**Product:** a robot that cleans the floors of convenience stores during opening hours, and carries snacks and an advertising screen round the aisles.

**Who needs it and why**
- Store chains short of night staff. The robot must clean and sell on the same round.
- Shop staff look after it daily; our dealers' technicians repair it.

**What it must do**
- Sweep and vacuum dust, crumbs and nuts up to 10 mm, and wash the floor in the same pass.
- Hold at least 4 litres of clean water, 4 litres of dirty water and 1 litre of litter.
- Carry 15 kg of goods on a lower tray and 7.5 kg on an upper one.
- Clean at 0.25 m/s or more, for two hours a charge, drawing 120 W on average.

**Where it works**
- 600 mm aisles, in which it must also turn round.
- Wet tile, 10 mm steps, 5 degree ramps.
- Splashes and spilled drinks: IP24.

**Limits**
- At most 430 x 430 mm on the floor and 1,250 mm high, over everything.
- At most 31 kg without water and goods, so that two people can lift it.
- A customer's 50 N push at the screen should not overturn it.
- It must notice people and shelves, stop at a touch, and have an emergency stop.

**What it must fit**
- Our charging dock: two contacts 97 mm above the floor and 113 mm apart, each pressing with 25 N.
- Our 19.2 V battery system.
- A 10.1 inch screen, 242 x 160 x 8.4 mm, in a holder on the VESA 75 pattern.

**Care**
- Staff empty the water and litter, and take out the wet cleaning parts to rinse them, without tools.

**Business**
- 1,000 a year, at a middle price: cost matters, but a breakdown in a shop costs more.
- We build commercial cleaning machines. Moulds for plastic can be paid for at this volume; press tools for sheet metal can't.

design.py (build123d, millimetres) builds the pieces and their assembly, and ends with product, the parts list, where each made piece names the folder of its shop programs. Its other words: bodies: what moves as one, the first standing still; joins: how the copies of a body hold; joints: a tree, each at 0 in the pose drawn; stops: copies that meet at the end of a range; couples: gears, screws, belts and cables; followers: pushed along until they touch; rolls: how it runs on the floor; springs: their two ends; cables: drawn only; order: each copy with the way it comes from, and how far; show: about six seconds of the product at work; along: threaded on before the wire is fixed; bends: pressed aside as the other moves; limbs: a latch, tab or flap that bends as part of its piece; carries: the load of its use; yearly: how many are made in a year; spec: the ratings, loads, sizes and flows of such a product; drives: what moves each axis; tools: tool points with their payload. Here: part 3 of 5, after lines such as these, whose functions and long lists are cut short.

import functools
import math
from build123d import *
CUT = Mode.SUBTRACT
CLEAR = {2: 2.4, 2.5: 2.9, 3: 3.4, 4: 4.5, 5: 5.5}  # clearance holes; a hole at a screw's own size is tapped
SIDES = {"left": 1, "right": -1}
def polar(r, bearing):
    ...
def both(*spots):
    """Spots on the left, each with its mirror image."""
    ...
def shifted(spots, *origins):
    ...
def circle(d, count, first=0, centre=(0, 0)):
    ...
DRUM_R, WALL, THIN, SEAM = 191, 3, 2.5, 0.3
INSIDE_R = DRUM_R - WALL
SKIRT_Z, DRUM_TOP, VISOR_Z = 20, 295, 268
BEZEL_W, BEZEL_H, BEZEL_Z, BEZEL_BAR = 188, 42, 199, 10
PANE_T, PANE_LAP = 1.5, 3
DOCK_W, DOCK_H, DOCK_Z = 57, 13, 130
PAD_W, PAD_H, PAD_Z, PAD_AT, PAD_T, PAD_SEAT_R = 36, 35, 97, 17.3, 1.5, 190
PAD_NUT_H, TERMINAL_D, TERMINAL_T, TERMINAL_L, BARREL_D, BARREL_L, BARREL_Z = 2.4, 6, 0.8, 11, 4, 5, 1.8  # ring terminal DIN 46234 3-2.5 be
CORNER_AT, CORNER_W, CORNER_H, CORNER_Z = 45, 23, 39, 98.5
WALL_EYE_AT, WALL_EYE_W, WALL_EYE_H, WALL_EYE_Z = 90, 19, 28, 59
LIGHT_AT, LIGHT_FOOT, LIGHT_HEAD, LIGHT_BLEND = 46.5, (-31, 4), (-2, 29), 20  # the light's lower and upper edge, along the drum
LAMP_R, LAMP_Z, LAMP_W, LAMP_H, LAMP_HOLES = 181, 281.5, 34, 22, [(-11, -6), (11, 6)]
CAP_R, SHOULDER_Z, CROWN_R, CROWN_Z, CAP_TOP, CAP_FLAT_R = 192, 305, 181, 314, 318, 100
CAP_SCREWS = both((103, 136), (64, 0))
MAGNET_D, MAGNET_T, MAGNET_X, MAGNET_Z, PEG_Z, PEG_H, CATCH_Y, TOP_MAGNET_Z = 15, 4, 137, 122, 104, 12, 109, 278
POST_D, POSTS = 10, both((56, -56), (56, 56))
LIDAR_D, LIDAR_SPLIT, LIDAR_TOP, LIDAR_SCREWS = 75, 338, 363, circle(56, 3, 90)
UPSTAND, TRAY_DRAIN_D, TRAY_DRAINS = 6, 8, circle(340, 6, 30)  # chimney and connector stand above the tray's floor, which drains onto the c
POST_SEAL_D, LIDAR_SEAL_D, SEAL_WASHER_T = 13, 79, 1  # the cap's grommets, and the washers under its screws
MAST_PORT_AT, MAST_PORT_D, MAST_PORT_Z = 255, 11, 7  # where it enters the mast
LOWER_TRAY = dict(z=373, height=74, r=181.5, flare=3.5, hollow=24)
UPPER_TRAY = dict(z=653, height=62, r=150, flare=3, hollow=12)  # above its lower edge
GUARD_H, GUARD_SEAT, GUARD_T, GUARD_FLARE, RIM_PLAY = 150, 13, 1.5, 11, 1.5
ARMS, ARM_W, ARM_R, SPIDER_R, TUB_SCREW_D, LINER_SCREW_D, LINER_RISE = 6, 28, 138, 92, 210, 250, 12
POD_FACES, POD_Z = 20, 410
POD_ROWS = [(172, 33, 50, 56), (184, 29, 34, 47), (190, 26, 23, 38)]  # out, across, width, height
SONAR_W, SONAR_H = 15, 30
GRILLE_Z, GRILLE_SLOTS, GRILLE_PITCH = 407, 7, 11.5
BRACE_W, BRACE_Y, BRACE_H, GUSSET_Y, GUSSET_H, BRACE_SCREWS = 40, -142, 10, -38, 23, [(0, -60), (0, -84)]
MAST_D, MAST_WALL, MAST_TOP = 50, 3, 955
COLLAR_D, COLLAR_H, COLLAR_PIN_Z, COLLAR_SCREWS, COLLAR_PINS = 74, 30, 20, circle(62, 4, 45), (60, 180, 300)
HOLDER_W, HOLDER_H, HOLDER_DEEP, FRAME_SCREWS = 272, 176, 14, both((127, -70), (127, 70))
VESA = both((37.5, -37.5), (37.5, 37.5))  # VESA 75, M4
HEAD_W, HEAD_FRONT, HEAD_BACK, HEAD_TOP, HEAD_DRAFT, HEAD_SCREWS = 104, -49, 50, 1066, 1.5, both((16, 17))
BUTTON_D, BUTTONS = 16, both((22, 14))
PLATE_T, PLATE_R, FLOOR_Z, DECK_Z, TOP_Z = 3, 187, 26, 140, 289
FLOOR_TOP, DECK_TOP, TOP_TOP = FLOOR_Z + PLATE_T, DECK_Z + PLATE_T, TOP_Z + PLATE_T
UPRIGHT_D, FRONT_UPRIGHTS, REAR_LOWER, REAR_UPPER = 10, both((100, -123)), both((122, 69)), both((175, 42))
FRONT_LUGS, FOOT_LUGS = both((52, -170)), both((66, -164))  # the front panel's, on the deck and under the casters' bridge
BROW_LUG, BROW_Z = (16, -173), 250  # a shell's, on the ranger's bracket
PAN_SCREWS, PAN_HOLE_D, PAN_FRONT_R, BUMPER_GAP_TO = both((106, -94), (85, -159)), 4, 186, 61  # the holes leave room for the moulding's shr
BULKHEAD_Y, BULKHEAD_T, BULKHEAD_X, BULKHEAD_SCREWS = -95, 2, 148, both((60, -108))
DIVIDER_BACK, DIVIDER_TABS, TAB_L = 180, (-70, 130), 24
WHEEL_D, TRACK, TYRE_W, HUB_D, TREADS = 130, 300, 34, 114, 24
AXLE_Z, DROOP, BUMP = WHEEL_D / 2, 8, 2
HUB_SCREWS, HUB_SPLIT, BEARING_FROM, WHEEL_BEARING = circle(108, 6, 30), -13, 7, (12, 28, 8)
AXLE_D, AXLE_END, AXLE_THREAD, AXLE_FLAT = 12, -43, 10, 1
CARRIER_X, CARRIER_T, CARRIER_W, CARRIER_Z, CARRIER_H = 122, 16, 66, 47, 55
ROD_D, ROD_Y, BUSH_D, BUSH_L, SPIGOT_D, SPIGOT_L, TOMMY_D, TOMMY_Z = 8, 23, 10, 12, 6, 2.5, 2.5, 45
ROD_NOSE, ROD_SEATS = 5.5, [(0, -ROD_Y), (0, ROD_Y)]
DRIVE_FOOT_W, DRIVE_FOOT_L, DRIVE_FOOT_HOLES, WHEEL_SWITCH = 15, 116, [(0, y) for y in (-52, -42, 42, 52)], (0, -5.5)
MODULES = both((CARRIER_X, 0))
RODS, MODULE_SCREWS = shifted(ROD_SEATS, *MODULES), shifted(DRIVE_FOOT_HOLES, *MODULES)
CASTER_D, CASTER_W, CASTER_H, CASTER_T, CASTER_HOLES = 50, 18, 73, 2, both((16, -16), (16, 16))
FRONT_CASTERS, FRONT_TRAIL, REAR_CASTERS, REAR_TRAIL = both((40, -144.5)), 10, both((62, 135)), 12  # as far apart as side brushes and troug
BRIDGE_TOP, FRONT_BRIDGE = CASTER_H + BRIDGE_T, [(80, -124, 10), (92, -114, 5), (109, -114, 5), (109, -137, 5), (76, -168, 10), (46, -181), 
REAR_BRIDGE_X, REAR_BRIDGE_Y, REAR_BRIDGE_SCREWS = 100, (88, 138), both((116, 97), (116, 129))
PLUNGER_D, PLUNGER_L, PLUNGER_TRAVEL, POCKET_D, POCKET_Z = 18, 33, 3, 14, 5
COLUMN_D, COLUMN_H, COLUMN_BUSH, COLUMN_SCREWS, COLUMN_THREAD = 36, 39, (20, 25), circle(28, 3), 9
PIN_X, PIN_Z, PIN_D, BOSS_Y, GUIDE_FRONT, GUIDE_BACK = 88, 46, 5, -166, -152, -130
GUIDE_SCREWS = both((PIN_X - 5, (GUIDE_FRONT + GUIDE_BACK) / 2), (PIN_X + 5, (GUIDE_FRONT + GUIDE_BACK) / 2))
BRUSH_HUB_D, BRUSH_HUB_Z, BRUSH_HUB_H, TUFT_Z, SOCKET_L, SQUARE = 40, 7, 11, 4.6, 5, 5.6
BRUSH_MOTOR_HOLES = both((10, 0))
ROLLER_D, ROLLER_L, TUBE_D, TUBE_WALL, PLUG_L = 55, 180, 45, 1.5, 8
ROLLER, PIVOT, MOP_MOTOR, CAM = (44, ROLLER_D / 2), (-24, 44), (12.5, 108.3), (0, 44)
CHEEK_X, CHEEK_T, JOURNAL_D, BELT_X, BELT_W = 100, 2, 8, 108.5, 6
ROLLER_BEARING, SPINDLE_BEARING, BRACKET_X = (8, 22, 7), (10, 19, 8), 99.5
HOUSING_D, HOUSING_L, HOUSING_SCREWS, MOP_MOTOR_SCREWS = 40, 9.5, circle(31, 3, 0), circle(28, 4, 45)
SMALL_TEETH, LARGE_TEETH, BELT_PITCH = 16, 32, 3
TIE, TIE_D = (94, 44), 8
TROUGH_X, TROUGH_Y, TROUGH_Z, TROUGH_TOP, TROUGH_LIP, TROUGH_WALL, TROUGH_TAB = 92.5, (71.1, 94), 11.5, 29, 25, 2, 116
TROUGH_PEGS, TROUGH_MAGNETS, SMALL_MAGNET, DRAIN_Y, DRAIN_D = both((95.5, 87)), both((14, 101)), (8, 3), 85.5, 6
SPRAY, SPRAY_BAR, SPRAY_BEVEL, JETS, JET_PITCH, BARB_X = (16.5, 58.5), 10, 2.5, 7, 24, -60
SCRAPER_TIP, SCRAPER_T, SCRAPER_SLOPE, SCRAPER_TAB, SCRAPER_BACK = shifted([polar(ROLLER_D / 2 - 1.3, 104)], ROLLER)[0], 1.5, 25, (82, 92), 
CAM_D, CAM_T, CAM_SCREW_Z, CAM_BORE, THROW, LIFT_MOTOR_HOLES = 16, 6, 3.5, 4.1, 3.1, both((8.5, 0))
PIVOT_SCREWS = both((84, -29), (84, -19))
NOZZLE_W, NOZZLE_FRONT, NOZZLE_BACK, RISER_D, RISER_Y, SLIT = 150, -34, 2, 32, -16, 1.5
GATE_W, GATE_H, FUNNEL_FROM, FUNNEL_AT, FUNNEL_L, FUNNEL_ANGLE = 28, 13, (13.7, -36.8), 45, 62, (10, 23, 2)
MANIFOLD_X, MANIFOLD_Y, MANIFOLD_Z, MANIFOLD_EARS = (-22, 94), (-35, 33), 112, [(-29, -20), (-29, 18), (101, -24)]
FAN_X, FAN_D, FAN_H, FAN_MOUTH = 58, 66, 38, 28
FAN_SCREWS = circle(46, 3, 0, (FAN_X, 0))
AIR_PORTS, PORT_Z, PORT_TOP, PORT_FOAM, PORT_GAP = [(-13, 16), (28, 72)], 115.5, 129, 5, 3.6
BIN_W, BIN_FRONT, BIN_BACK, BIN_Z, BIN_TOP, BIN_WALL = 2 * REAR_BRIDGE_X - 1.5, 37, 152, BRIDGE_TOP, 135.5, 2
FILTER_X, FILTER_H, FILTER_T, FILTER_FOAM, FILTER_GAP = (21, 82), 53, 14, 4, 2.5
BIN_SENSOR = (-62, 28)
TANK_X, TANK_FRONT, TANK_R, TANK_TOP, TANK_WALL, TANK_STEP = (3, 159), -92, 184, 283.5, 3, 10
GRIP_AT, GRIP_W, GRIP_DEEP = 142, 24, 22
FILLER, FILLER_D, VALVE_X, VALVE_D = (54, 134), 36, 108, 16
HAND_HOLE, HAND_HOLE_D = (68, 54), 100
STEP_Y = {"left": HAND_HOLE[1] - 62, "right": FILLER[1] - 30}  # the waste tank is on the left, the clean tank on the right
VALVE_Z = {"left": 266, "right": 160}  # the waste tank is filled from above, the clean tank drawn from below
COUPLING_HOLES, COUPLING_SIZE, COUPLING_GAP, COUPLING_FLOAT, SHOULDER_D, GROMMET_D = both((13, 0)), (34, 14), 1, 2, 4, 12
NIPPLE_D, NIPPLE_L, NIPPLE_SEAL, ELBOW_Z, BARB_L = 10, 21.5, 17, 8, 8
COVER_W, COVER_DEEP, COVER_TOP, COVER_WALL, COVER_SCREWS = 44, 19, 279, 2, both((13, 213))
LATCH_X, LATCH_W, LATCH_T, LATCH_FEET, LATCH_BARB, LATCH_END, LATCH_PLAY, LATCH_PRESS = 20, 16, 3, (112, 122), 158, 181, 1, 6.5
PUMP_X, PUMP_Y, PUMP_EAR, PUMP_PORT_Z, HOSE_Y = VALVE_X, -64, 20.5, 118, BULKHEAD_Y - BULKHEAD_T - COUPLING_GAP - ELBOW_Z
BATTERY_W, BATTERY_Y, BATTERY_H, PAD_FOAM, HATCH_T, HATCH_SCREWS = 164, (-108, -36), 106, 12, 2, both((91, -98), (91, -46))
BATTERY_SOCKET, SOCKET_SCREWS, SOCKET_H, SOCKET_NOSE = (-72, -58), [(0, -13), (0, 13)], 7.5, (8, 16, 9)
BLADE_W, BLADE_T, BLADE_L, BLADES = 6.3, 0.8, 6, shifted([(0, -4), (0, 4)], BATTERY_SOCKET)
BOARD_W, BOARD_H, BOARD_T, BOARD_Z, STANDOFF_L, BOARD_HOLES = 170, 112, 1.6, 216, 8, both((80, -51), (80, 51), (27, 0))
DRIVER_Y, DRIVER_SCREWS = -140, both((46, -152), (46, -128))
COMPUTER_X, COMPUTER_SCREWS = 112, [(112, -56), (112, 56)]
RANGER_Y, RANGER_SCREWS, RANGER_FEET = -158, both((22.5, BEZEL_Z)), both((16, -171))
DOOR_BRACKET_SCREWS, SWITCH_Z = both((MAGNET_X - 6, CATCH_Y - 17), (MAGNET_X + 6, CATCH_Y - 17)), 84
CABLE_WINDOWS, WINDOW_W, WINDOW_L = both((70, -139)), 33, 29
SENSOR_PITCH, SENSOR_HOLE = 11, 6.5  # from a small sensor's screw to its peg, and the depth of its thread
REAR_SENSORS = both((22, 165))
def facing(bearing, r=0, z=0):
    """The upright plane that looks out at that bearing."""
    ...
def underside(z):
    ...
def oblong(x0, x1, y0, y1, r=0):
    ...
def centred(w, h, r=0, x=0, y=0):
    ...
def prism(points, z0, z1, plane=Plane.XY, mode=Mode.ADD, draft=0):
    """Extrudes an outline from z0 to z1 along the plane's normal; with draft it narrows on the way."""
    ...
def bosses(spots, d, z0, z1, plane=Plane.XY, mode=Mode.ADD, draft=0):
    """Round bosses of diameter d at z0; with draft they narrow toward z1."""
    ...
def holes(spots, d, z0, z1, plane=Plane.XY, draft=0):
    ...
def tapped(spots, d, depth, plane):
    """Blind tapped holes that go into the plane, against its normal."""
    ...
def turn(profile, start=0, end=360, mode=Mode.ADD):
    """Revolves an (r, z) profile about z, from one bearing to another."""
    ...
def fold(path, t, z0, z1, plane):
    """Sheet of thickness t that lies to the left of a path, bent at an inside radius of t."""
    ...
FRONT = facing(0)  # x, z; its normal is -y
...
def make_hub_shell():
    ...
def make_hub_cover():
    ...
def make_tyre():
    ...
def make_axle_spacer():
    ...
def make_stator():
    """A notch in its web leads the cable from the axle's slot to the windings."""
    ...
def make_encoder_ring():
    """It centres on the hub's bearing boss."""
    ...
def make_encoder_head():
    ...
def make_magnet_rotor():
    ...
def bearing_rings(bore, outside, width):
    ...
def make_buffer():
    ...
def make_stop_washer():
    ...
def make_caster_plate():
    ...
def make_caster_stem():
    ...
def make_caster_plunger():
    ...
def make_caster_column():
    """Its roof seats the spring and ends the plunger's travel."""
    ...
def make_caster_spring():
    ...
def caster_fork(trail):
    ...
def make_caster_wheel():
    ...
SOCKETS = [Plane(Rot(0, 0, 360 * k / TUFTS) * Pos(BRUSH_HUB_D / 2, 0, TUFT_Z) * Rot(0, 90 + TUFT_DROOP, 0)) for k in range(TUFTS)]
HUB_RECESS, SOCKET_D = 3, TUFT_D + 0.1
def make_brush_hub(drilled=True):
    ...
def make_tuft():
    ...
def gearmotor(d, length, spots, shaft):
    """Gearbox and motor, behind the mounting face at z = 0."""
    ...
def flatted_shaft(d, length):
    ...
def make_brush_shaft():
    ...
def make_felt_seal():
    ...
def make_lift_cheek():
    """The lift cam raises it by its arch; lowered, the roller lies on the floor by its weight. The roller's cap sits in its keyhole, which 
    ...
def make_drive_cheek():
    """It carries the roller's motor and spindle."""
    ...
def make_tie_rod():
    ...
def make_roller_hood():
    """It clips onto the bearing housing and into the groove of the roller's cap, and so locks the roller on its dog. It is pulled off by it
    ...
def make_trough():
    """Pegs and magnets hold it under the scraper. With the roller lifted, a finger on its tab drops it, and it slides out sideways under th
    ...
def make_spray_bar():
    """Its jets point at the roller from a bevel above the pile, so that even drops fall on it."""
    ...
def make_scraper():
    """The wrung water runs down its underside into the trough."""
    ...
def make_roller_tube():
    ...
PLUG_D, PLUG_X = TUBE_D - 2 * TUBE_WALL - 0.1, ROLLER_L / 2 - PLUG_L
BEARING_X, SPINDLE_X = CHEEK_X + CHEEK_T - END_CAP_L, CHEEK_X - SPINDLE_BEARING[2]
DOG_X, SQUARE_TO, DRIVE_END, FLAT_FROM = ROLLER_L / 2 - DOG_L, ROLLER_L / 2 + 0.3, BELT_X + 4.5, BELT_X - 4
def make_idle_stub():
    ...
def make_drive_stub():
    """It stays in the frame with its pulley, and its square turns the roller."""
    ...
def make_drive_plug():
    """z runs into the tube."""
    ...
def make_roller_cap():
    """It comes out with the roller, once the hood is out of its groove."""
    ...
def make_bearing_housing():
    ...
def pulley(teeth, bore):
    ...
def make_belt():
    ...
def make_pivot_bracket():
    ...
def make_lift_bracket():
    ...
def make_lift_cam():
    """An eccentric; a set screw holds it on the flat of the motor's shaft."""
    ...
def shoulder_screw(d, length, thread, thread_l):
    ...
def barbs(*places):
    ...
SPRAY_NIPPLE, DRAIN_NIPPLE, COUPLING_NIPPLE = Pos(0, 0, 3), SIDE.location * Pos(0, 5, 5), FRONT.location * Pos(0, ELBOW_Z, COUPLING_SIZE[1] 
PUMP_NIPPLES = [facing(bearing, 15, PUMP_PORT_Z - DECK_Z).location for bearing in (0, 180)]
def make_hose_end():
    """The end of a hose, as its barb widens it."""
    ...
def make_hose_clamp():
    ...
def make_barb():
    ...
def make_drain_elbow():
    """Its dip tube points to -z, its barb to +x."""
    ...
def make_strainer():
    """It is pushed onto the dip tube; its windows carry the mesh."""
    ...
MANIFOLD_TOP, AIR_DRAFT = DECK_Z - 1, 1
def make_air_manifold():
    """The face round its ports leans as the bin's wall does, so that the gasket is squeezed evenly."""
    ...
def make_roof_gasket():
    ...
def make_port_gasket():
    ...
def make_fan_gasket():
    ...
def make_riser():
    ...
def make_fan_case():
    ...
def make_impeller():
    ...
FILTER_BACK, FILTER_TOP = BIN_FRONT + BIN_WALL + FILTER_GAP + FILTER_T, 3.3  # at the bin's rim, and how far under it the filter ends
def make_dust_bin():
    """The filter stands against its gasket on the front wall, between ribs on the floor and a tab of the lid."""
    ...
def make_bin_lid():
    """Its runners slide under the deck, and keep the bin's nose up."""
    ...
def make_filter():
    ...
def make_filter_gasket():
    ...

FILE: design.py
# Water

def tank_body(hand, wall=0):
    """A tank's outside as it would stand on the left, or with a wall the room in it. The groove in its floor passes over the deck's screws; the one in its back takes the fingers."""
    top, step, lean = TANK_TOP - wall, TANK_TOP - TANK_STEP - wall, wall * math.tan(math.radians(22.5))
    with BuildPart() as tank:
        with BuildSketch(Plane.XY.offset(DECK_TOP + wall)) as plan:
            Circle(TANK_R - wall)
            Polygon(*oblong(TANK_X[0] + wall, TANK_X[1] - wall, TANK_FRONT + wall, 200), align=None, mode=Mode.INTERSECT)
            fillet(plan.vertices(), 15 - wall)
            with Locations(polar(TANK_R, GRIP_AT)):
                SlotOverall(2 * (GRIP_DEEP + wall), GRIP_W + 2 * wall, rotation=GRIP_AT - 90, mode=CUT)
            fillet(plan.vertices().sort_by_distance((*polar(TANK_R + 10, GRIP_AT), 0))[:2], 8 - wall)
        extrude(amount=TANK_TOP - DECK_TOP - 2 * wall)
        foot = STEP_Y[hand] - lean
        prism([(-200, top), (foot - TANK_STEP, top, 12 - wall), (foot, step, 9 + wall), (200, step), (200, 300), (-200, 300)], -10, 200, SIDE, CUT)
        sides = [face for face in tank.faces() if abs(face.normal_at().Z) < 0.01]
        fillet([edge for edge in tank.edges() if sum(edge in face.edges() for face in sides) == 1], 6.5 - wall)
        crest = DECK_TOP + 3.5 + wall
        prism([(CARRIER_X - 16 - lean, crest - 10), (CARRIER_X + 16 + lean, crest - 10), (CARRIER_X + 6 + lean, crest, 3 + wall), (CARRIER_X - 6 - lean, crest, 3 + wall)], -200, 200, FRONT, CUT)
    return tank.part


TANK_MOUTHS = {"left": [(FILLER, FILLER_D), (HAND_HOLE, HAND_HOLE_D)], "right": [(FILLER, FILLER_D)]}


def tank(hand):
    with BuildPart() as vessel:
        add(tank_body(hand))
        add(tank_body(hand, TANK_WALL), mode=CUT)
        for spot, d in TANK_MOUTHS[hand]:
            holes([spot], d, TANK_TOP - TANK_STEP - 5, TANK_TOP)
        holes([(VALVE_X, VALVE_Z[hand])], VALVE_D, -TANK_FRONT - 5, -TANK_FRONT, FRONT)
    return vessel.part


def make_clean_tank():
    return handed(tank("right"))


def make_waste_tank():
    """It is poured out at the small hole, and wiped out through the large one."""
    return tank("left")


def tank_plug(d):
    r = d / 2
    with BuildPart() as plug:
        turn([(0, 3), (r + 5, 3, 1), (r + 5, 0), (r + 0.2, 0), (r + 0.2, -7), (r - 1, -9), (r - 3, -9), (r - 3, 0), (0, 0)])
        prism(centred(d, 6, 2.5), 3, TANK_STEP - 2)
    return plug.part


def tank_fitting(throat):
    """Its flange and neck are spin-welded into the tank's wall."""
    r, bore = VALVE_D / 2, NIPPLE_D / 2 + 0.05
    with BuildPart() as fitting:
        turn([(bore + 2, 1), (r + 2.5, 1), (r + 2.5, 0), (r, 0), (r, -5), (r - 1, -18), (throat / 2, -18), (throat / 2, -16.5), (bore, -16.5), (bore, -2)])
    return fitting.part


LATCH_Z = TANK_TOP - LATCH_T


def make_tank_latch():
    """It is welded on in a jig that holds the tank by its socket. Its barbs click into the top plate; a thumb on its end frees them."""
    with BuildPart() as latch:
        for x, _ in both((4.5, 0)):
            prism(oblong(x - 1, x + 1, LATCH_BARB - 18, LATCH_BARB), TANK_TOP, TOP_TOP, draft=0.6)
        prism([(LATCH_BARB - 18, TANK_TOP), (LATCH_BARB - 2, TOP_TOP), (LATCH_BARB - 18, TOP_TOP)], -LATCH_W, LATCH_W, SIDE, CUT)
        prism(oblong(-LATCH_W / 2, LATCH_W / 2, LATCH_FEET[0] - 3, LATCH_END, 3), LATCH_Z, TANK_TOP, draft=1)
        for y in LATCH_FEET:
            prism(centred(LATCH_W - 2, 3.5, 0.5, y=y), LATCH_Z, TANK_TOP - TANK_STEP, draft=1)
    return latch.part


def make_coupling():
    """It floats on the bulkhead's front, and the tank's socket centres it; its spigot points to -z, its barb to -y."""
    r, groove = NIPPLE_D / 2, NIPPLE_D / 2 - 1.2
    with BuildPart() as coupling:
        prism(centred(*COUPLING_SIZE, 3), 0, ELBOW_Z + 5)
        turn([(0, 0), (r, 0), (r, 1 - NIPPLE_SEAL), (groove, 1 - NIPPLE_SEAL), (groove, -1 - NIPPLE_SEAL), (r, -1 - NIPPLE_SEAL), (r, 2 - NIPPLE_L), (r - 1.5, -NIPPLE_L), (0, -NIPPLE_L)])
        barbs(COUPLING_NIPPLE)
        holes(CENTRE, 3.8, -NIPPLE_L, ELBOW_Z + 2)
        holes([(0, ELBOW_Z)], 3.2, 0, 16, FRONT)
        holes(COUPLING_HOLES, 3, 0, 7)
    return coupling.part


def make_coupling_pad():
    """Squeezed by a third, it keeps the coupling square, and where the tank left it."""
    with BuildPart() as pad:
        prism(centred(COUPLING_SIZE[0] + 1, COUPLING_SIZE[1] + 2, 3), 0, 1.5 * COUPLING_GAP)
        holes(CENTRE, NIPPLE_D, 0, 2)
        holes(COUPLING_HOLES, SHOULDER_D, 0, 2)
    return pad.part


FLOAT_SHOULDER = BULKHEAD_T + COUPLING_GAP


def make_coupling_screw():
    with BuildPart() as screw:
        turn([(0, 1.5), (6, 1.5, 0.5), (6, 0), (SHOULDER_D / 2, 0), (SHOULDER_D / 2, -FLOAT_SHOULDER), (1.5, -FLOAT_SHOULDER), (1.5, -FLOAT_SHOULDER - 6), (0, -FLOAT_SHOULDER - 6)])
        socket(2, 1.5, 2)
    return screw.part


def cover_body(wall=0):
    with BuildPart() as hood:
        prism(oblong(wall - COVER_W / 2, COVER_W / 2 - wall, DECK_TOP - 20 + wall, COVER_TOP - wall, 5 - wall), 0, COVER_DEEP - wall, draft=1)
        fillet(hood.edges().group_by(Axis.Z)[-1], 3 - wall)
    return hood.part


def make_splash_cover():
    """It shuts a coupling and its hose off from the electronics. A leak runs back under the bulkhead's wing to the deck's drains."""
    with BuildPart() as cover:
        add(cover_body())
        add(cover_body(COVER_WALL), mode=CUT)
        prism(oblong(-COVER_W, COVER_W, 0, DECK_TOP), 0, COVER_DEEP, mode=CUT, draft=-0.6)
        bosses(COVER_SCREWS, 4.5, 0, COVER_DEEP - 1, draft=-0.6)
        holes(COVER_SCREWS, 1.75, 0, 5, draft=0.55)
    return cover.part


def grommet(bore, hole, sheet, lap):
    r, groove = bore / 2, hole / 2
    with BuildPart() as eye:
        turn([(r, -2), (groove - 0.5, -2), (groove + 0.7, 0), (groove, 0), (groove, sheet), (groove + lap, sheet), (groove + lap, sheet + 1.5, 1), (r, sheet + 1.5)])
    return eye.part

def make_rim_seal():
    """It closes the gap between the lower guard and its tray."""
    (r0, z0), (r1, z1) = [(guard_foot(LOWER_TRAY) + GUARD_FLARE * z / GUARD_H, z) for z in (3, 9)]
    with BuildPart() as seal:
        turn([(r0, z0), (r0 + 2, z0), (r1 + 2, z1), (r1, z1)])
    return seal.part


def make_mast_sleeve():
    """It lines the loom's port through collar and mast; z = 0 lies on the collar."""
    r, length = MAST_PORT_D / 2, (COLLAR_D - MAST_D) / 2 + MAST_WALL + 1
    with BuildPart() as sleeve:
        turn([(r - 1, -length), (r - EDGE, -length), (r, 1 - length), (r, 0), (r + 1, 0), (r + 1, 1), (r - 1, 1, 0.6)])
    return sleeve.part


def make_loom_grommet():
    """Its collar keeps water on the deck out of the window."""
    plan = lambda out: centred(WINDOW_W + 2 * out, WINDOW_L + 2 * out, 6 + out)
    with BuildPart() as eye:
        prism(plan(0.7), 0, -2, draft=30)
        prism(plan(0), 0, PLATE_T)
        prism(plan(1.5), PLATE_T, PLATE_T + UPSTAND)
        prism(plan(-2), -2, PLATE_T + UPSTAND, mode=CUT)
    return eye.part


def make_o_ring():
    with BuildPart() as seal:
        Torus(NIPPLE_D / 2 - 0.5, 0.75)
    return seal.part


def make_pump():
    """Its rollers keep the tube pinched shut, so that nothing runs through it at rest."""
    port = PUMP_PORT_Z - DECK_Z
    with BuildPart() as pump:
        prism(centred(2 * PUMP_EAR + 10, 14, 5), -3, 0)
        turn([(0, 0), (13, 0), (13, port + 11), (17, port + 11, 2), (17, port - 9, 2), (13.5, port - 9), (13.5, -70, 2), (0, -70)])
        for place in PUMP_NIPPLES:
            prism(centred(20, 30), 0, 3, Plane(place), CUT)
            barbs(place)
            holes(CENTRE, 3.2, -3, BARB_L, Plane(place))
        holes(both((PUMP_EAR, 0)), CLEAR[3], -3, 0)
    return pump.part


# Stand

def spider():
    with BuildSketch() as plan:
        Circle(SPIDER_R)
        with PolarLocations(ARM_R / 2, ARMS):
            RectangleRounded(ARM_R, ARM_W, 8)
    extrude(plan.sketch, PLATE_T)
    holes(COLLAR_SCREWS, CLEAR[5], 0, PLATE_T)
    holes(circle(TUB_SCREW_D, ARMS, 30) + circle(LINER_SCREW_D, ARMS, 30), 3, 0, PLATE_T)


def make_lower_tray_plate():
    """It closes the mast's foot, so that no lead can sag onto the lidar."""
    with BuildPart() as plate:
        spider()
        holes(POSTS, CLEAR[5], 0, PLATE_T)
    return plate.part


def make_upper_tray_plate():
    with BuildPart() as plate:
        spider()
        holes(CENTRE, MAST_D + 0.4, 0, PLATE_T)
        holes(BRACE_SCREWS, 3, 0, PLATE_T)
    return plate.part


COLLAR_THREAD, COLLAR_BORE = 10, MAST_D + 0.2


def collar_profile():
    r = COLLAR_BORE / 2
    return [(r, EDGE), (r + EDGE, 0), *chamfered(0, COLLAR_D / 2, 0, COLLAR_H)[1:-1], (r + EDGE, COLLAR_H), (r, COLLAR_H - EDGE)]


def make_collar():
    with BuildPart() as collar:
        turn(collar_profile())
        tapped(COLLAR_SCREWS, 5, COLLAR_THREAD, underside(0))
        for bearing in COLLAR_PINS:
            holes([(0, COLLAR_PIN_Z)], 6, MAST_D / 4, COLLAR_D, facing(bearing))
        holes([(0, MAST_PORT_Z)], MAST_PORT_D, MAST_D / 4, COLLAR_D, facing(MAST_PORT_AT))
    return collar.part


def make_tablet_bracket():
    top, back = SCREEN.from_local_coords((0, 47.5)), HEAD_REAR.from_local_coords((0, 27, -WALL))
    heel = (back.Y + (back.Z - MAST_TOP) * math.tan(math.radians(HEAD_DRAFT)), MAST_TOP)
    with BuildPart() as bracket:
        fold([(top.Y, top.Z), (HEAD_FRONT, MAST_TOP), heel, (back.Y, back.Z)], PLATE_T, -44, 44, SIDE)
        for side in SIDES.values():
            prism(oblong(side * 28, side * 50, 35, 60), MAST_TOP, HEAD_TOP, mode=CUT)
        holes(CENTRE, 36, MAST_TOP, MAST_TOP + PLATE_T)
        holes(COLLAR_SCREWS, CLEAR[5], MAST_TOP, MAST_TOP + PLATE_T)
        holes(VESA, CLINCH[4][0], -PLATE_T, 0, SCREEN)
        holes(CENTRE, 24, -PLATE_T, 0, SCREEN)
        holes(HEAD_SCREWS, 3, -WALL - PLATE_T, -WALL, HEAD_REAR)
    return bracket.part



def bare_board(w, h, spots, d):
    with BuildPart() as board:
        prism(centred(w, h, 2), 0, BOARD_T)
        holes(spots, d, 0, BOARD_T)
    return board.part


def make_controller_board():
    return bare_board(BOARD_W, BOARD_H, BOARD_HOLES, 3.2)


def make_lamp_board():
    """Four holes, so that one board serves both sides."""
    return bare_board(LAMP_W, LAMP_H, both(*LAMP_HOLES), 2.4)


def block(w, h, t, r=2):
    with BuildPart() as unit:
        prism(centred(w, h, r), 0, t)
    return unit.part


def small_sensor(height):
    with BuildPart() as sensor:
        prism(oblong(-5, SENSOR_PITCH + 6, -5, 5, 1.5), 0, height)
        bosses([(SENSOR_PITCH, 0)], 6, -PLATE_T, 0)
        holes(CENTRE, 3, 0, SENSOR_HOLE)
    return sensor.part


def window_sensor(w, h, deep):
    """Its rim fits the back of a window."""
    with BuildPart() as sensor:
        prism(centred(w, h, 2), INSIDE_R - PANE_T - deep, DRUM_R, FRONT)
        bosses(CENTRE, 2 * (INSIDE_R - PANE_T), -h, h, mode=Mode.INTERSECT)
    return sensor.part


def eared_box(w, h, t, spots, flange):
    with BuildPart() as unit:
        prism(centred(w, h, 3), 0, t)
        prism(centred(*flange, 3), 0, 3)
        with BuildSketch(Plane.XY.offset(t - 3)):
            with GridLocations(6, 0, w // 6 - 2, 1):
                Rectangle(3, h - 8)
        extrude(amount=3, mode=CUT)
        holes(spots, CLEAR[3], 0, 3)
    return unit.part


def make_ranger():
    with BuildPart() as camera:
        prism(centred(90, 24, 10), 0, 22)
        holes(both((30, 0), (10, 0)), 10, 21, 22)
        holes([(x, 0) for x, _ in RANGER_SCREWS], 3, 0, 7)
    return camera.part


def make_lidar_base():
    with BuildPart() as base:
        turn([(0, CAP_TOP - 6), (LIDAR_D / 2, CAP_TOP - 6), (LIDAR_D / 2, LIDAR_SPLIT, 1), (10.05, LIDAR_SPLIT), (10.05, LIDAR_SPLIT - 12), (0, LIDAR_SPLIT - 12)])
        bosses(LIDAR_SCREWS, 8, TOP_TOP, CAP_TOP - 6)
        holes(LIDAR_SCREWS, 3, TOP_TOP, TOP_TOP + 7)
    return base.part


def make_lidar_head():
    with BuildPart() as head:
        turn([(0, LIDAR_SPLIT - 12), (10, LIDAR_SPLIT - 12), (10, LIDAR_SPLIT + 0.5), (LIDAR_D / 2 - 0.5, LIDAR_SPLIT + 0.5), (LIDAR_D / 2 - 0.5, LIDAR_TOP, 3), (0, LIDAR_TOP)])
        holes(both((12, (LIDAR_SPLIT + LIDAR_TOP) / 2)), 11, 29, 40, facing(180))
    return head.part


def make_sonar():
    with BuildPart() as sonar:
        prism(centred(SONAR_W, SONAR_H, SONAR_W / 2 - 0.1), -2, 0)
        prism(centred(SONAR_W + 2.4, SONAR_H + 2.4, SONAR_W / 2 + 1), -5.5, -2)
    return sonar.part


def make_speaker():
    with BuildPart() as speaker:
        prism(centred(84, 22, 6, y=GRILLE_Z - LOWER_TRAY["z"]), 165, 190, SIDE)
        turn(tray_skin(LOWER_TRAY, WALL), mode=Mode.INTERSECT)
    return speaker.part


def panel_button(head_d, head_h):
    with BuildPart() as button:
        turn([(0, -30), (7, -30), (7, -14), (BUTTON_D / 2, -14), (BUTTON_D / 2, 0), (11, 0), (11, 3), (7, 3), (7, head_h / 2), (head_d / 2, head_h / 2), (head_d / 2, head_h, head_h / 3), (0, head_h)])
    return button.part


def make_battery():
    w, l, deep = SOCKET_NOSE
    with BuildPart() as pack:
        prism(oblong(-BATTERY_W / 2, BATTERY_W / 2, *BATTERY_Y, 6), 0, BATTERY_H)
        prism(centred(w + 2.4, l + 2.4, 1, *BATTERY_SOCKET), BATTERY_H, BATTERY_H - deep, mode=CUT, draft=7)
        for spot in BLADES:
            prism(centred(BLADE_W + 0.4, BLADE_T, 0, *spot), BATTERY_H - deep, BATTERY_H - deep - BLADE_L - 1, mode=CUT)
    return pack.part


def make_ring_terminal():
    """It is crimped on a pad's lead. Two nuts clamp it on the stud, with no plastic between them."""
    with BuildPart() as terminal:
        bosses(CENTRE, TERMINAL_D, 0, TERMINAL_T)
        prism(oblong(0, TERMINAL_L, -BARREL_D / 2, BARREL_D / 2), 0, TERMINAL_T)
        bosses([(0, BARREL_Z)], BARREL_D, TERMINAL_L - BARREL_L, TERMINAL_L, SIDE)
        holes(CENTRE, 3.2, 0, TERMINAL_T)
    return terminal.part


def make_battery_socket():
    """The pack is pushed up onto its blades."""
    w, l, deep = SOCKET_NOSE
    with BuildPart() as plug:
        prism(centred(15, 36, 2), -SOCKET_H, 0)
        prism(centred(w, l, 1), -SOCKET_H, -SOCKET_H - deep, draft=3)
        holes(SOCKET_SCREWS, 3, -SENSOR_HOLE, 0)
    return plug.part


def make_battery_blade():
    with BuildPart() as blade:
        prism(centred(BLADE_W, BLADE_T), -BLADE_L, 0)
    return blade.part


def make_main_switch():
    with BuildPart() as switch:
        prism(centred(22, 22, 2), -22, 0)
        turn([(0, 0), (6, 0), (6, 10), (2, 10), (2.5, 17, 1.5), (0, 17)])
    return switch.part


# Fasteners

def hexagon(flats, z0, z1, mode=Mode.ADD):
    prism(circle(flats / math.cos(math.radians(30)), 6), z0, z1, mode=mode)


def socket(flats, top, deep):
    hexagon(flats, top - deep, top, CUT)


def button_screw(d, length):
    with BuildPart() as screw:
        turn([(0, -length), (d / 2 - 0.4, -length), (d / 2, 0.4 - length), (d / 2, 0), (0.95 * d, 0), (0.95 * d, 0.08 * d), (0.8 * d, 0.28 * d), (0.4 * d, 0.55 * d), (0, 0.55 * d)])
        socket(0.6 * d, 0.55 * d, 0.35 * d)
    return screw.part


def countersunk_screw(d, length):
    with BuildPart() as screw:
        turn([(0, -length), (d / 2 - 0.4, -length), (d / 2, 0.4 - length), (d / 2, -0.62 * d), (1.12 * d, 0), (0, 0)])
        socket(0.6 * d, 0, 0.4 * d)
    return screw.part


def set_screw(d, length):
    with BuildPart() as screw:
        turn(chamfered(0, d / 2, -length, 0, 0.1 * d))
        socket(d / 2, 0, d / 2)
    return screw.part


def make_dog_screw():
    with BuildPart() as screw:
        turn([(0, -12), (2, -12), (2, -9), (3, -9), (3, -0.6), (2.4, 0), (0, 0)])
        socket(3, 0, 3)
    return screw.part


def clinch_nut(d):
    shank, body, height = CLINCH[d]
    with BuildPart() as clinch:
        turn([(d / 2, -0.9), (shank / 2, -0.9), (shank / 2, 0), (body / 2, 0), (body / 2, height), (d / 2, height)])
    return clinch.part


def tapping_screw(d, length):
    with BuildPart() as screw:
        turn([(0, -length), (0.3, -length), (d / 2, 0.8 * d - length), (d / 2, 0), (0.95 * d, 0), (0.95 * d, 0.8 * d, 0.4 * d), (0, 0.8 * d)])
    return screw.part


def make_insert():
    with BuildPart() as insert:
        turn(oblong(2, 2.5, -6, 0))
    return insert.part


def nut(d, flats, height):
    with BuildPart() as hexagon_nut:
        hexagon(flats, 0, height)
        holes(CENTRE, d, 0, height)
    return hexagon_nut.part


# Places

def at(spots, z, plane=Plane.XY):
    """Places on a plane, z along its normal."""
    return [plane.location * Pos(x, y, z) for x, y in spots]


def under(spots, z, plane=Plane.XY):
    return [place * Rot(180, 0, 0) for place in at(spots, z, plane)]


def each(parents, *places):
    return [parent * place for parent in parents for place in places]


def up(z):
    return Pos(0, 0, z)


HANDS = [Location(), Rot(0, 0, 180)]
WHEELS = each(HANDS, Pos(TRACK / 2, 0, AXLE_Z) * Rot(0, 90, 0))
CARRIERS = each(HANDS, Pos(CARRIER_X, 0, AXLE_Z))
ROD_LINES = at(RODS, 0)
COLUMNS = at(FRONT_CASTERS, BRIDGE_TOP)
BRUSH_MOTORS, BRUSH_HUBS = under(BRUSHES, FLOOR_TOP), at(BRUSHES, BRUSH_HUB_Z)
ROLLER_ENDS = [SIDE.location * Pos(*ROLLER), SIDE.location * Pos(*ROLLER) * Rot(180, 0, 0)]  # the idle end, the driven end
MOTOR_AXIS = SIDE.location * Pos(*MOP_MOTOR) * Rot(180, 0, 0)
CAM_AXIS = SIDE.location * Pos(*CAM)
CAM_SEAT = CAM_AXIS * up(CHEEK_X - 0.2)
PADS = [facing(side * PAD_AT, PAD_SEAT_R, PAD_Z).location for side in SIDES.values()]
PAD_NUTS = each(PADS, up(INSIDE_R - PAD_SEAT_R - 0.02) * Rot(180, 0, 0))
TERMINALS = [place * up(PAD_NUT_H) * Rot(0, 0, way) for place, way in zip(PAD_NUTS, (0, 180))]
PINS = under(both((PIN_X, PIN_Z)), 0, FRONT)  # z is y
LAMPS = [facing(side * LIGHT_AT, LAMP_R - BOARD_T, LAMP_Z) for side in SIDES.values()]
PODS = [up(LOWER_TRAY["z"]) * Rot(0, 0, side * POD_FACES) for side in SIDES.values()]
SONARS = [pod * FRONT.location * Pos(side * POD_ROWS[-1][1], POD_Z - LOWER_TRAY["z"], POD_ROWS[-1][0]) for pod, side in zip(PODS, SIDES.values())]
COUPLINGS = at(map(valve_spot, SIDES), FLOAT_SHOULDER - BULKHEAD_Y, FRONT)
BOARD = FRONT.location * Pos(0, BOARD_Z, STANDOFF_L - BULKHEAD_Y)
FAN = Pos(FAN_X, 0, MANIFOLD_Z - 1.7)  # its gasket is squeezed from 2
FILTER = Pos(sum(FILTER_X) / 2, BIN_FRONT + BIN_WALL, BIN_TOP) * Rot(AIR_DRAFT - 90, 0, 0) * Pos(0, FILTER_TOP + FILTER_H / 2)
BIN_EYE = under([BIN_SENSOR], DECK_Z)[0]
FUNNEL = [Pos(x, y, FLOOR_Z - HATCH_T) * Rot(0, 0, side * FUNNEL_AT) * Pos(side * FUNNEL_ANGLE[2] / 2, -FUNNEL_L / 2) * Rot(0, 0, 90 + side * 90) * Rot(-90, 0, 0) for (x, y), side in zip(both(FUNNEL_FROM), SIDES.values())]
DRIVER = Pos(0, DRIVER_Y, DECK_Z) * Rot(180, 0, 0)
COMPUTER = Pos(COMPUTER_X, 0, TOP_TOP)
MAIN_SWITCH = Pos(-MAGNET_X, CATCH_Y - PLATE_T, SWITCH_Z) * Rot(-90, 0, 0)
TRAY_Z = [LOWER_TRAY["z"], UPPER_TRAY["z"]]
COLLARS = [up(COLLAR_Z[0]), up(COLLAR_Z[1]), up(MAST_TOP) * Rot(0, 180, 0)]
LUG_FACE = WALL - 0.07  # a screw's seat on a drafted lug
WHEEL_SWITCHES = each(at(shifted([WHEEL_SWITCH], *MODULES), FLOOR_Z), Rot(0, 0, 90))
REAR_EYES = each(under(REAR_SENSORS, CASTER_H), Rot(0, 0, -90))
TANK_PORTS = at(map(valve_spot, SIDES), -TANK_FRONT, FRONT)
DRAIN = Pos(0, DRAIN_Y, TROUGH_TOP + SCRAPER_T)
SPRAY_INLET = FRONT.location * Pos(BARB_X, SPRAY[1], SPRAY_BAR / 2 - SPRAY[0])
HOSE_ENDS = [*each(COUPLINGS, COUPLING_NIPPLE), *each(at(PUMPS, DECK_Z), *PUMP_NIPPLES), SPRAY_INLET * SPRAY_NIPPLE, DRAIN * DRAIN_NIPPLE]
LOWER_GUARD = up(TRAY_Z[0] + LOWER_TRAY["height"] - GUARD_SEAT + 0.1)
LEVEL_SENSORS = each(at(map(level_spot, SIDES), BULKHEAD_T - BULKHEAD_Y, FRONT), Rot(0, 0, 90))


def cheek_screws(spots, side):
    return (at if side > 0 else under)(spots, side * (CHEEK_X + CHEEK_T), SIDE)


# What each set of screws holds: its piece, and where the heads bear. All machine screws come with a locking patch.
FASTENERS = {
    "brush motors": ("Screw M3x8", under(shifted(BRUSH_MOTOR_HOLES, *BRUSHES), FLOOR_Z)),
    "floor sensors": ("Screw M3x8", under(spots_of(SIDE_EYES + SPOT["Bumper switch"]), FLOOR_Z)),
    "front sensors": ("Screw M3x8", under(spots_of(FRONT_EYES), CASTER_H)),
    "columns": ("Screw M4x12", under(shifted(COLUMN_SCREWS, *FRONT_CASTERS), CASTER_H)),
    "rear casters": ("Screw M4x6", under(shifted(CASTER_HOLES, *REAR_CASTERS), CASTER_H - CASTER_T)),
    **{f"{hand} rods": ("Screw M4x10", under(shifted(ROD_SEATS, spot), FLOOR_Z - PLATE_T)) for hand, spot in zip(SIDES, MODULES)},
    **{f"{hand} switch": ("Screw M3x8", under(shifted([WHEEL_SWITCH], spot), FLOOR_Z - PLATE_T)) for hand, spot in zip(SIDES, MODULES)},
    "modules": ("Screw M4x6", under(MODULE_SCREWS, FLOOR_Z - PLATE_T)),
    "left hub": ("Screw M3x10", each(WHEELS[:1], *under(HUB_SCREWS, -FACE))),
    "right hub": ("Screw M3x10", each(WHEELS[1:], *under(HUB_SCREWS, -FACE))),
    "drive housing": ("Screw M3x8", cheek_screws(shifted(HOUSING_SCREWS, ROLLER), -1)),
    "lift cheek": ("Screw M4x10", cheek_screws([TIE], 1)),
    "drive cheek": ("Screw M4x10", cheek_screws([TIE], -1)),
    "spray bar": ("Screw M5x10", cheek_screws([SPRAY], 1) + cheek_screws([SPRAY], -1)),
    "mop motor": ("Screw M3x8", cheek_screws(shifted(MOP_MOTOR_SCREWS, MOP_MOTOR), -1)),
    "lift motor": ("Countersunk screw M3x8", at(shifted(LIFT_MOTOR_HOLES, CAM), BRACKET_X, SIDE)),
    "pivot brackets": ("Screw M3x6", under(PIVOT_SCREWS, FLOOR_Z)),
    "upright feet": ("Screw M5x10", under(LOWER_UPRIGHTS, FLOOR_Z)),
    "rear lower uprights": ("Screw M5x10", at(REAR_LOWER, DECK_TOP)),
    "rear upper uprights": ("Screw M5x10", under(REAR_UPPER, DECK_Z)),
    "upright heads": ("Screw M5x10", at(UPPER_UPRIGHTS, TOP_TOP)),
    "buffers": ("Screw M4x8", at(MODULES, DECK_TOP)),
    "bumper guides": ("Screw M3x8", under(GUIDE_SCREWS, FLOOR_Z)),
    "hatch": ("Countersunk screw M3x6", under(HATCH_SCREWS, FLOOR_Z - HATCH_T)),
    "bin sensor": ("Countersunk screw M3x8", at([BIN_SENSOR], DECK_TOP)),
    "battery socket": ("Countersunk screw M3x8", at(shifted(SOCKET_SCREWS, BATTERY_SOCKET), DECK_TOP)),
    "rear sensors": ("Countersunk screw M3x8", at(REAR_SENSORS, BIN_Z)),
    "rear bridge": ("Countersunk screw M4x8", at(REAR_BRIDGE_SCREWS, DECK_TOP)),
    "door brackets": ("Screw M3x6", under(DOOR_BRACKET_SCREWS, DECK_Z - PLATE_T)),
    "fan": ("Screw M3x10", at(FAN_SCREWS, MANIFOLD_Z + THIN)),
    "manifold": ("Screw M3x6", under(MANIFOLD_EARS, DECK_Z - WALL)),
    "pumps": ("Screw M3x6", under(PUMP_SCREWS, DECK_Z - 3)),
    "driver": ("Screw M3x6", under(DRIVER_SCREWS, DECK_Z - 3)),
    "board": ("Screw M3x6", each([BOARD], *at(BOARD_HOLES, BOARD_T))),
    "couplings": ("Coupling screw", under(shifted(COUPLING_HOLES, *map(valve_spot, SIDES)), -BULKHEAD_Y, FRONT)),
    "level sensors": ("Screw M3x8", under(map(level_spot, SIDES), -BULKHEAD_Y, FRONT)),
    "splash covers": ("Tapping screw 2.2", under(COVER_SEATS, -BULKHEAD_Y, FRONT)),
    "bulkhead foot": ("Screw M4x8", under(BULKHEAD_SCREWS, DECK_Z)),
    "bulkhead head": ("Screw M4x8", at(BULKHEAD_SCREWS, TOP_TOP)),
    "ranger": ("Screw M3x8", under(RANGER_SCREWS, -RANGER_Y - PLATE_T, FRONT)),
    "ranger bracket": ("Screw M3x6", under(RANGER_FEET, DECK_Z)),
    "lidar": ("Screw M3x8", under(LIDAR_SCREWS, TOP_Z)),
    "post feet": ("Screw M5x10", under(POSTS, TOP_Z)),
    "post heads": ("Screw M5x10", at(POSTS, MAST_FOOT)),
    "computer": ("Screw M3x6", at(COMPUTER_SCREWS, TOP_TOP + 3)),
    "left lamp": ("Tapping screw 2.2", under(LAMP_HOLES, 0, LAMPS[0])),
    "right lamp": ("Tapping screw 2.2", under([(-x, y) for x, y in LAMP_HOLES], 0, LAMPS[1])),
    "shells": ("Screw M3x6", at(ALL_LUGS, TOP_TOP + LUG_FACE) + at(both(BROW_LUG), BROW_Z + LUG_FACE)),
    "front panel": ("Screw M3x6", at(FRONT_LUGS, DECK_TOP + LUG_FACE)),
    "front panel foot": ("Screw M3x6", under(FOOT_LUGS, CASTER_H - LUG_FACE)),
    "pan": ("Screw M3x10", under(PAN_SCREWS + ALL_LUGS, SKIRT_Z)),
    "left brush": ("Screw M3x8", under(BRUSHES[:1], BRUSH_HUB_Z + HUB_RECESS - 0.8)),
    "right brush": ("Screw M3x8", under(BRUSHES[1:], BRUSH_HUB_Z + HUB_RECESS - 0.8)),
    "cap": ("Screw M3x8", at(CAP_SCREWS, TOP_TOP + WALL + SEAL_WASHER_T)),
    **{f"{level} collar": ("Screw M5x10", under(COLLAR_SCREWS, z - PLATE_T)) for level, z in zip(("lower", "upper"), COLLAR_Z)},
    "head collar": ("Screw M5x10", at(COLLAR_SCREWS, MAST_TOP + PLATE_T)),
    **{f"{level} pins": ("Dog screw", [facing(b, MAST_D / 2 + 9, z).location for b in COLLAR_PINS]) for level, z in zip(("lower", "upper", "head"), MAST_PINS)},
    **{f"{level} tray": ("Screw M3x6", under(circle(TUB_SCREW_D, ARMS, 30), z)) for level, z in zip(("lower", "upper"), TRAY_Z)},
    **{f"{level} liner": ("Screw M3x6", at(circle(LINER_SCREW_D, ARMS, 30), z + WALL)) for level, z in zip(("lower", "upper"), COLLAR_Z)},
    "brace": ("Screw M3x16", under(BRACE_SCREWS, UPPER_TRAY["z"] - BRACE_H)),
    "holder": ("Screw M4x8", at(VESA, THIN, SCREEN)),
    "tablet frame": ("Tapping screw 2.9", under(FRAME_SCREWS, 0, SCREEN)),
    "head cover": ("Screw M3x6", at(HEAD_SCREWS, 0, HEAD_REAR)),
}


def seats(piece):
    return [place for name, places in FASTENERS.values() if name == piece for place in places]


def fit(places, piece):
    return [place * piece for place in places]


if __name__ == "__main__":
    wheel_inner, wheel_outer = bearing_rings(*WHEEL_BEARING)
    roller_inner, roller_outer = bearing_rings(*ROLLER_BEARING)
    spindle_inner, spindle_outer = bearing_rings(*SPINDLE_BEARING)
    wheel_bearings = each(WHEELS, up(-BEARING_TO), up(BEARING_FROM))
    assembly = Compound(children=[
        up(FLOOR_Z) * make_floor_plate(),  # Floor plate-1
        up(DECK_Z) * make_deck(),  # Deck-1
        up(TOP_Z) * make_top_plate(),  # Top plate-1
        SIDE.location * Pos(0, DECK_TOP, -PLATE_T / 2) * make_divider(),  # Divider-1
        make_bulkhead(),  # Bulkhead-1
        *fit(at(REAR_LOWER, FLOOR_TOP), make_lower_upright()),  # Lower upright
        *fit(at(FRONT_UPRIGHTS, FLOOR_TOP), make_bridge_post()),  # Bridge post
        *fit(at(FRONT_UPRIGHTS, BRIDGE_TOP), make_deck_post()),  # Deck post
        *fit(at(UPPER_UPRIGHTS, DECK_TOP), make_upper_upright()),  # Upper upright
        *fit(at(FRONT_UPRIGHTS, DECK_TOP + 9.5) + at(FRONT_UPRIGHTS, BRIDGE_TOP + 9), set_screw(5, 22)),  # Stud M5x22
        make_floor_pan(),  # Floor pan-1
        Pos(0, NOZZLE_BACK, SKIRT_Z) * Rot(-90 - NOZZLE_DRAFT, 0, 0) * Pos(0, -0.1) * make_rear_lip(),  # Rear lip-1
        Pos(0, NOZZLE_FRONT, SKIRT_Z) * Rot(0, 0, 180) * Rot(-90 - NOZZLE_DRAFT, 0, 0) * make_front_lip(),  # Front lip-1
        *fit([Pos(side * NOZZLE_W / 2, RISER_Y, SKIRT_Z) * Rot(0, 0, -side * 90) * Rot(-90 - NOZZLE_DRAFT, 0, 0) * Pos(0, -0.1) for side in SIDES.values()], make_side_lip()),  # Side lip
        make_left_shell(),  # Left shell-1
        make_right_shell(),  # Right shell-1
        make_front_panel(),  # Front panel-1
        make_rear_door(),  # Rear door-1
        *fit(at(both((MAGNET_X, MAGNET_Z)), CATCH_Y, facing(180)) + at([(0, TOP_MAGNET_Z)], DIVIDER_BACK, facing(180)), block(MAGNET_D, MAGNET_D, MAGNET_T, MAGNET_D / 2 - 0.01)),  # Magnet
        *fit(at(both((MAGNET_X, 0)), 0), make_door_bracket()),  # Door bracket
        make_cap(),  # Cap-1
        *fit(at(POSTS, CAP_TOP - THIN), grommet(POST_D - 0.4, POST_SEAL_D, THIN, 1.5)),  # Post grommet
        up(CAP_TOP - THIN) * grommet(LIDAR_D - 0.6, LIDAR_SEAL_D, THIN, 1.5),  # Lidar grommet-1
        *fit(at(CAP_SCREWS, TOP_TOP + WALL), ring(3, 7, SEAL_WASHER_T)),  # Cap washer
        Rot(0, 0, LIGHT_AT) * make_left_light_guide(),  # Left light guide-1
        Rot(0, 0, -LIGHT_AT) * make_right_light_guide(),  # Right light guide-1
        *fit([plane.location for plane in LAMPS], make_lamp_board()),  # Lamp board
        make_bezel(),  # Bezel-1

        up(BEZEL_Z) * make_main_window(),  # Main window-1
        up(DOCK_Z) * make_dock_window(),  # Dock window-1
        up(DOCK_Z) * window_sensor(DOCK_W - 7, DOCK_H, 12),  # Dock receiver-1
        *fit(corners := [Rot(0, 0, side * CORNER_AT) * up(CORNER_Z) for side in SIDES.values()], make_corner_window()),  # Corner window
        *fit(flanks := [Rot(0, 0, side * WALL_EYE_AT) * up(WALL_EYE_Z) for side in SIDES.values()], make_side_window()),  # Side window
        *fit(corners + flanks, window_sensor(18, 26, 9)),  # Infrared sensor
        *fit(PADS, make_charging_pad()),  # Charging pad
        *fit(each(PADS, up(PAD_T) * Rot(180, 0, 0)), ring(0, 3, 12)),  # Pad stud
        *fit(PAD_NUTS + each(TERMINALS, up(TERMINAL_T)), nut(3, 5.5, PAD_NUT_H)),  # Nut M3
        *fit(TERMINALS, make_ring_terminal()),  # Ring terminal
        make_bumper(),  # Bumper-1
        make_bumper_lip(),  # Bumper lip-1
        *fit(each(PINS, up(BOSS_Y)), make_insert()),  # Insert M4
        *fit(each(PINS, up(GUIDE_BACK)), shoulder_screw(PIN_D, GUIDE_BACK - BOSS_Y, 4, 6)),  # Bumper pin
        *fit(each(PINS, up(BOSS_Y)), make_bumper_spring()),  # Bumper spring
        *fit(at(both((PIN_X, 0)), 0), make_bumper_guide()),  # Bumper guide
        *fit(SPOT["Bumper switch"], small_sensor(22)),  # Bumper switch
        *fit(SPOT["Drop sensor"], small_sensor(12)),  # Drop sensor
        *fit(REAR_EYES, small_sensor(12)),  # Rear drop sensor
        *fit(WHEEL_SWITCHES, small_sensor(8)),  # Wheel switch
        *fit(at(MODULES, FLOOR_Z - PLATE_T), make_drive_foot()),  # Drive foot
        *fit(each(ROD_LINES, up(FLOOR_Z)), make_guide_rod()),  # Guide rod
        *fit(each(ROD_LINES, up(FLOOR_Z)), make_stop_washer()),  # Stop washer
        *fit(each(ROD_LINES, up(CARRIER_Z + CARRIER_H)), make_wheel_spring()),  # Wheel spring
        *fit(each(ROD_LINES, up(CARRIER_Z), up(CARRIER_Z + CARRIER_H - BUSH_L)), ring(ROD_D, BUSH_D + 0.04, BUSH_L)),  # Guide bush
        *fit(at(MODULES, DECK_Z), make_buffer()),  # Buffer
        *fit(CARRIERS, make_carrier()),  # Carrier
        *fit(each(CARRIERS, up(AXLE_FLAT - AXLE_D / 2 - 10) * Rot(180, 0, 0)), set_screw(6, 10)),  # Set screw M6x10
        *fit(WHEELS, make_axle()),  # Axle
        *fit(each(WHEELS, up(CARRIER_OUT)), make_axle_spacer()),  # Axle spacer
        *fit(each(WHEELS, up(CARRIER_OUT - CARRIER_T - 6)), nut(AXLE_D, 18, 6)),  # Axle nut
        *fit(WHEELS, make_stator()),  # Wheel stator
        *fit(WHEELS, make_magnet_rotor()),  # Wheel rotor
        *fit(WHEELS, make_encoder_ring()),  # Encoder ring
        *fit(WHEELS, make_encoder_head()),  # Encoder head
        *fit(wheel_bearings, wheel_inner),  # Wheel bearing inner
        *fit(wheel_bearings, wheel_outer),  # Wheel bearing outer
        *fit(WHEELS, make_hub_shell()),  # Hub shell
        *fit(WHEELS, make_hub_cover()),  # Hub cover
        *fit(WHEELS, make_tyre()),  # Tyre
        make_front_caster_bridge(),  # Front caster bridge-1
        make_rear_caster_bridge(),  # Rear caster bridge-1
        *fit(at(REAR_CASTERS, 0), make_caster_plate()),  # Caster plate
        *fit(at(REAR_CASTERS, 0), caster_fork(REAR_TRAIL)),  # Caster fork
        *fit(each(at(REAR_CASTERS, 0), SIDE.location * Pos(REAR_TRAIL, CASTER_D / 2)), make_caster_wheel()),  # Caster wheel
        *fit(at(FRONT_CASTERS, 0), make_caster_stem()),  # Caster stem
        *fit(at(FRONT_CASTERS, 0), caster_fork(FRONT_TRAIL)),  # Front caster fork
        *fit(each(at(FRONT_CASTERS, 0), SIDE.location * Pos(FRONT_TRAIL, CASTER_D / 2)), make_caster_wheel()),  # Front caster wheel
        *fit(COLUMNS, make_caster_plunger()),  # Caster plunger
        *fit(each(COLUMNS, up(POCKET_Z)), make_caster_spring()),  # Caster spring
        *fit(COLUMNS, ring(PLUNGER_D, COLUMN_BUSH[0] + 0.04, COLUMN_BUSH[1])),  # Column bush
        *fit(COLUMNS, make_caster_column()),  # Caster column
        *fit(BRUSH_MOTORS, gearmotor(27, 52, BRUSH_MOTOR_HOLES, 8)),  # Brush motor
        *fit(BRUSH_MOTORS, make_brush_shaft()),  # Brush motor shaft
        *fit(at(BRUSHES, PAN_TOP), make_felt_seal()),  # Felt seal
        *fit(BRUSH_HUBS, make_brush_hub()),  # Brush hub
        *fit(each(BRUSH_HUBS, *[plane.location for plane in SOCKETS]), make_tuft()),  # Tuft
        *fit(each(BRUSH_HUBS, up(HUB_RECESS - 0.8)), ring(3.2, 9, 0.8)),  # Brush washer
        SIDE.location * up(CHEEK_X) * make_lift_cheek(),  # Lift cheek-1
        SIDE.location * up(-CHEEK_X - CHEEK_T) * make_drive_cheek(),  # Drive cheek-1
        make_roller_hood(),  # Roller hood-1
        SIDE.location * Pos(*TIE, -CHEEK_X) * make_tie_rod(),  # Tie rod-1
        make_trough(),  # Trough-1
        *fit(at(TROUGH_MAGNETS, TROUGH_TOP - SMALL_MAGNET[1]), ring(0, *SMALL_MAGNET)),  # Trough magnet
        SIDE.location * make_spray_bar(),  # Spray bar-1
        make_scraper(),  # Scraper-1
        SPRAY_INLET * make_barb(),  # Spray barb-1
        DRAIN * make_drain_elbow(),  # Drain elbow-1
        DRAIN * up(-SCRAPER_T - 3) * Rot(0, 0, 30) * nut(DRAIN_D, 10, 3),  # Drain nut-1
        Pos(0, DRAIN_Y, TROUGH_Z + TROUGH_WALL + 0.5) * make_strainer(),  # Strainer-1
        SIDE.location * Pos(*ROLLER, -CHEEK_X) * Rot(0, 180, 0) * make_bearing_housing(),  # Bearing housing-1
        ROLLER_ENDS[1] * up(SPINDLE_X) * spindle_inner,  # Spindle bearing inner-1
        ROLLER_ENDS[1] * up(SPINDLE_X) * spindle_outer,  # Spindle bearing outer-1
        ROLLER_ENDS[0] * up(BEARING_X) * roller_inner,  # Roller bearing inner-1
        ROLLER_ENDS[0] * up(BEARING_X) * roller_outer,  # Roller bearing outer-1
        ROLLER_ENDS[0] * up(CHEEK_X + CHEEK_T) * make_roller_cap(),  # Roller cap-1
        ROLLER_ENDS[0] * up(-ROLLER_L / 2) * make_roller_tube(),  # Roller tube-1
        ROLLER_ENDS[0] * up(-ROLLER_L / 2) * ring(TUBE_D, ROLLER_D, ROLLER_L),  # Mop sleeve-1
        ROLLER_ENDS[0] * up(PLUG_X) * make_idle_stub(),  # Idle stub-1
        ROLLER_ENDS[0] * up(-ROLLER_L / 2) * make_drive_plug(),  # Drive plug-1
        ROLLER_ENDS[1] * make_drive_stub(),  # Drive stub-1
        ROLLER_ENDS[1] * up(BELT_X) * pulley(LARGE_TEETH, JOURNAL_D),  # Roller pulley-1
        MOTOR_AXIS * up(CHEEK_X) * gearmotor(36, 74, MOP_MOTOR_SCREWS, 6),  # Mop motor-1
        MOTOR_AXIS * up(CHEEK_X) * flatted_shaft(6, DRIVE_END - CHEEK_X),  # Mop motor shaft-1
        MOTOR_AXIS * up(BELT_X) * pulley(SMALL_TEETH, 6),  # Motor pulley-1
        *fit(each([ROLLER_ENDS[1] * Pos(JOURNAL_D / 2 + 3.5, 0, BELT_X), CAM_SEAT * Pos(5.5, 0, CAM_SCREW_Z)], Rot(0, 90, 0)), set_screw(3, 4)),  # Set screw M3x4
        MOTOR_AXIS * Pos(5.5, 0, BELT_X) * Rot(0, 90, 0) * set_screw(3, 3),  # Set screw M3x3-1
        SIDE.location * up(-BELT_X) * make_belt(),  # Belt-1
        make_lift_bracket(),  # Lift bracket-1
        make_pivot_bracket(),  # Pivot bracket-1
        *fit(at([PIVOT], BRACKET_X + 3, SIDE) + under([PIVOT], -BRACKET_X - 3, SIDE), shoulder_screw(6, 3, 5, 10)),  # Pivot screw
        *fit(under([PIVOT], BRACKET_X - PLATE_T, SIDE) + at([PIVOT], PLATE_T - BRACKET_X, SIDE), nut(5, 8, 6.2)),  # Lock nut M5
        CAM_AXIS * up(BRACKET_X - PLATE_T) * gearmotor(25, 55, LIFT_MOTOR_HOLES, 4),  # Lift motor-1
        CAM_AXIS * up(BRACKET_X - PLATE_T) * flatted_shaft(4, 10),  # Lift motor shaft-1
        CAM_SEAT * make_lift_cam(),  # Lift cam-1
        Pos(0, RISER_Y, PAN_TOP) * make_riser(),  # Riser-1
        make_air_manifold(),  # Air manifold-1
        up(DECK_Z - 1.5) * make_roof_gasket(),  # Roof gasket-1
        Pos(0, BIN_FRONT - PORT_GAP, BIN_TOP) * Rot(90 + AIR_DRAFT, 0, 0) * Pos(0, -BIN_TOP, -PORT_FOAM) * make_port_gasket(),  # Port gasket-1
        FAN * up(-0.3) * make_fan_gasket(),  # Fan gasket-1
        FAN * make_fan_case(),  # Fan-1
        FAN * make_impeller(),  # Impeller-1
        make_dust_bin(),  # Dust bin-1
        up(BIN_TOP) * make_bin_lid(),  # Bin lid-1
        FILTER * up(FILTER_GAP) * make_filter(),  # Filter-1
        FILTER * make_filter_gasket(),  # Filter gasket-1
        BIN_EYE * small_sensor(12),  # Bin sensor-1
        make_clean_tank(),  # Clean tank-1
        make_waste_tank(),  # Waste tank-1
        *fit(at(both(FILLER), TANK_TOP - TANK_STEP), tank_plug(FILLER_D)),  # Filler plug
        Pos(*HAND_HOLE, TANK_TOP - TANK_STEP) * tank_plug(HAND_HOLE_D),  # Tank lid-1
        TANK_PORTS[0] * tank_fitting(6),  # Tank inlet-1
        TANK_PORTS[1] * tank_fitting(4),  # Tank outlet-1
        *fit(COUPLINGS, make_coupling()),  # Coupling
        *fit(each(COUPLINGS, up(-NIPPLE_SEAL)), make_o_ring()),  # Coupling seal
        *fit(each(COUPLINGS, up(-1.5 * COUPLING_GAP)), make_coupling_pad()),  # Coupling pad
        *fit(at(both((VALVE_X, 0)), BULKHEAD_T - BULKHEAD_Y, FRONT), make_splash_cover()),  # Splash cover
        *fit(HOSE_ENDS, make_hose_end()),  # Hose end
        *fit(HOSE_ENDS, make_hose_clamp()),  # Hose clamp
        *fit(at(both((LATCH_X, 0)), 0), make_tank_latch()),  # Tank latch
        *fit(LEVEL_SENSORS, small_sensor(8)),  # Level sensor
        *fit(at(PUMPS, DECK_Z), make_pump()),  # Pump
        *fit(at(GROMMETS, DECK_Z), grommet(6, GROMMET_D, PLATE_T, 1.5)),  # Grommet
        *fit(at(CABLE_WINDOWS, DECK_Z), make_loom_grommet()),  # Loom grommet
        up(FLOOR_Z) * make_battery(),  # Battery-1
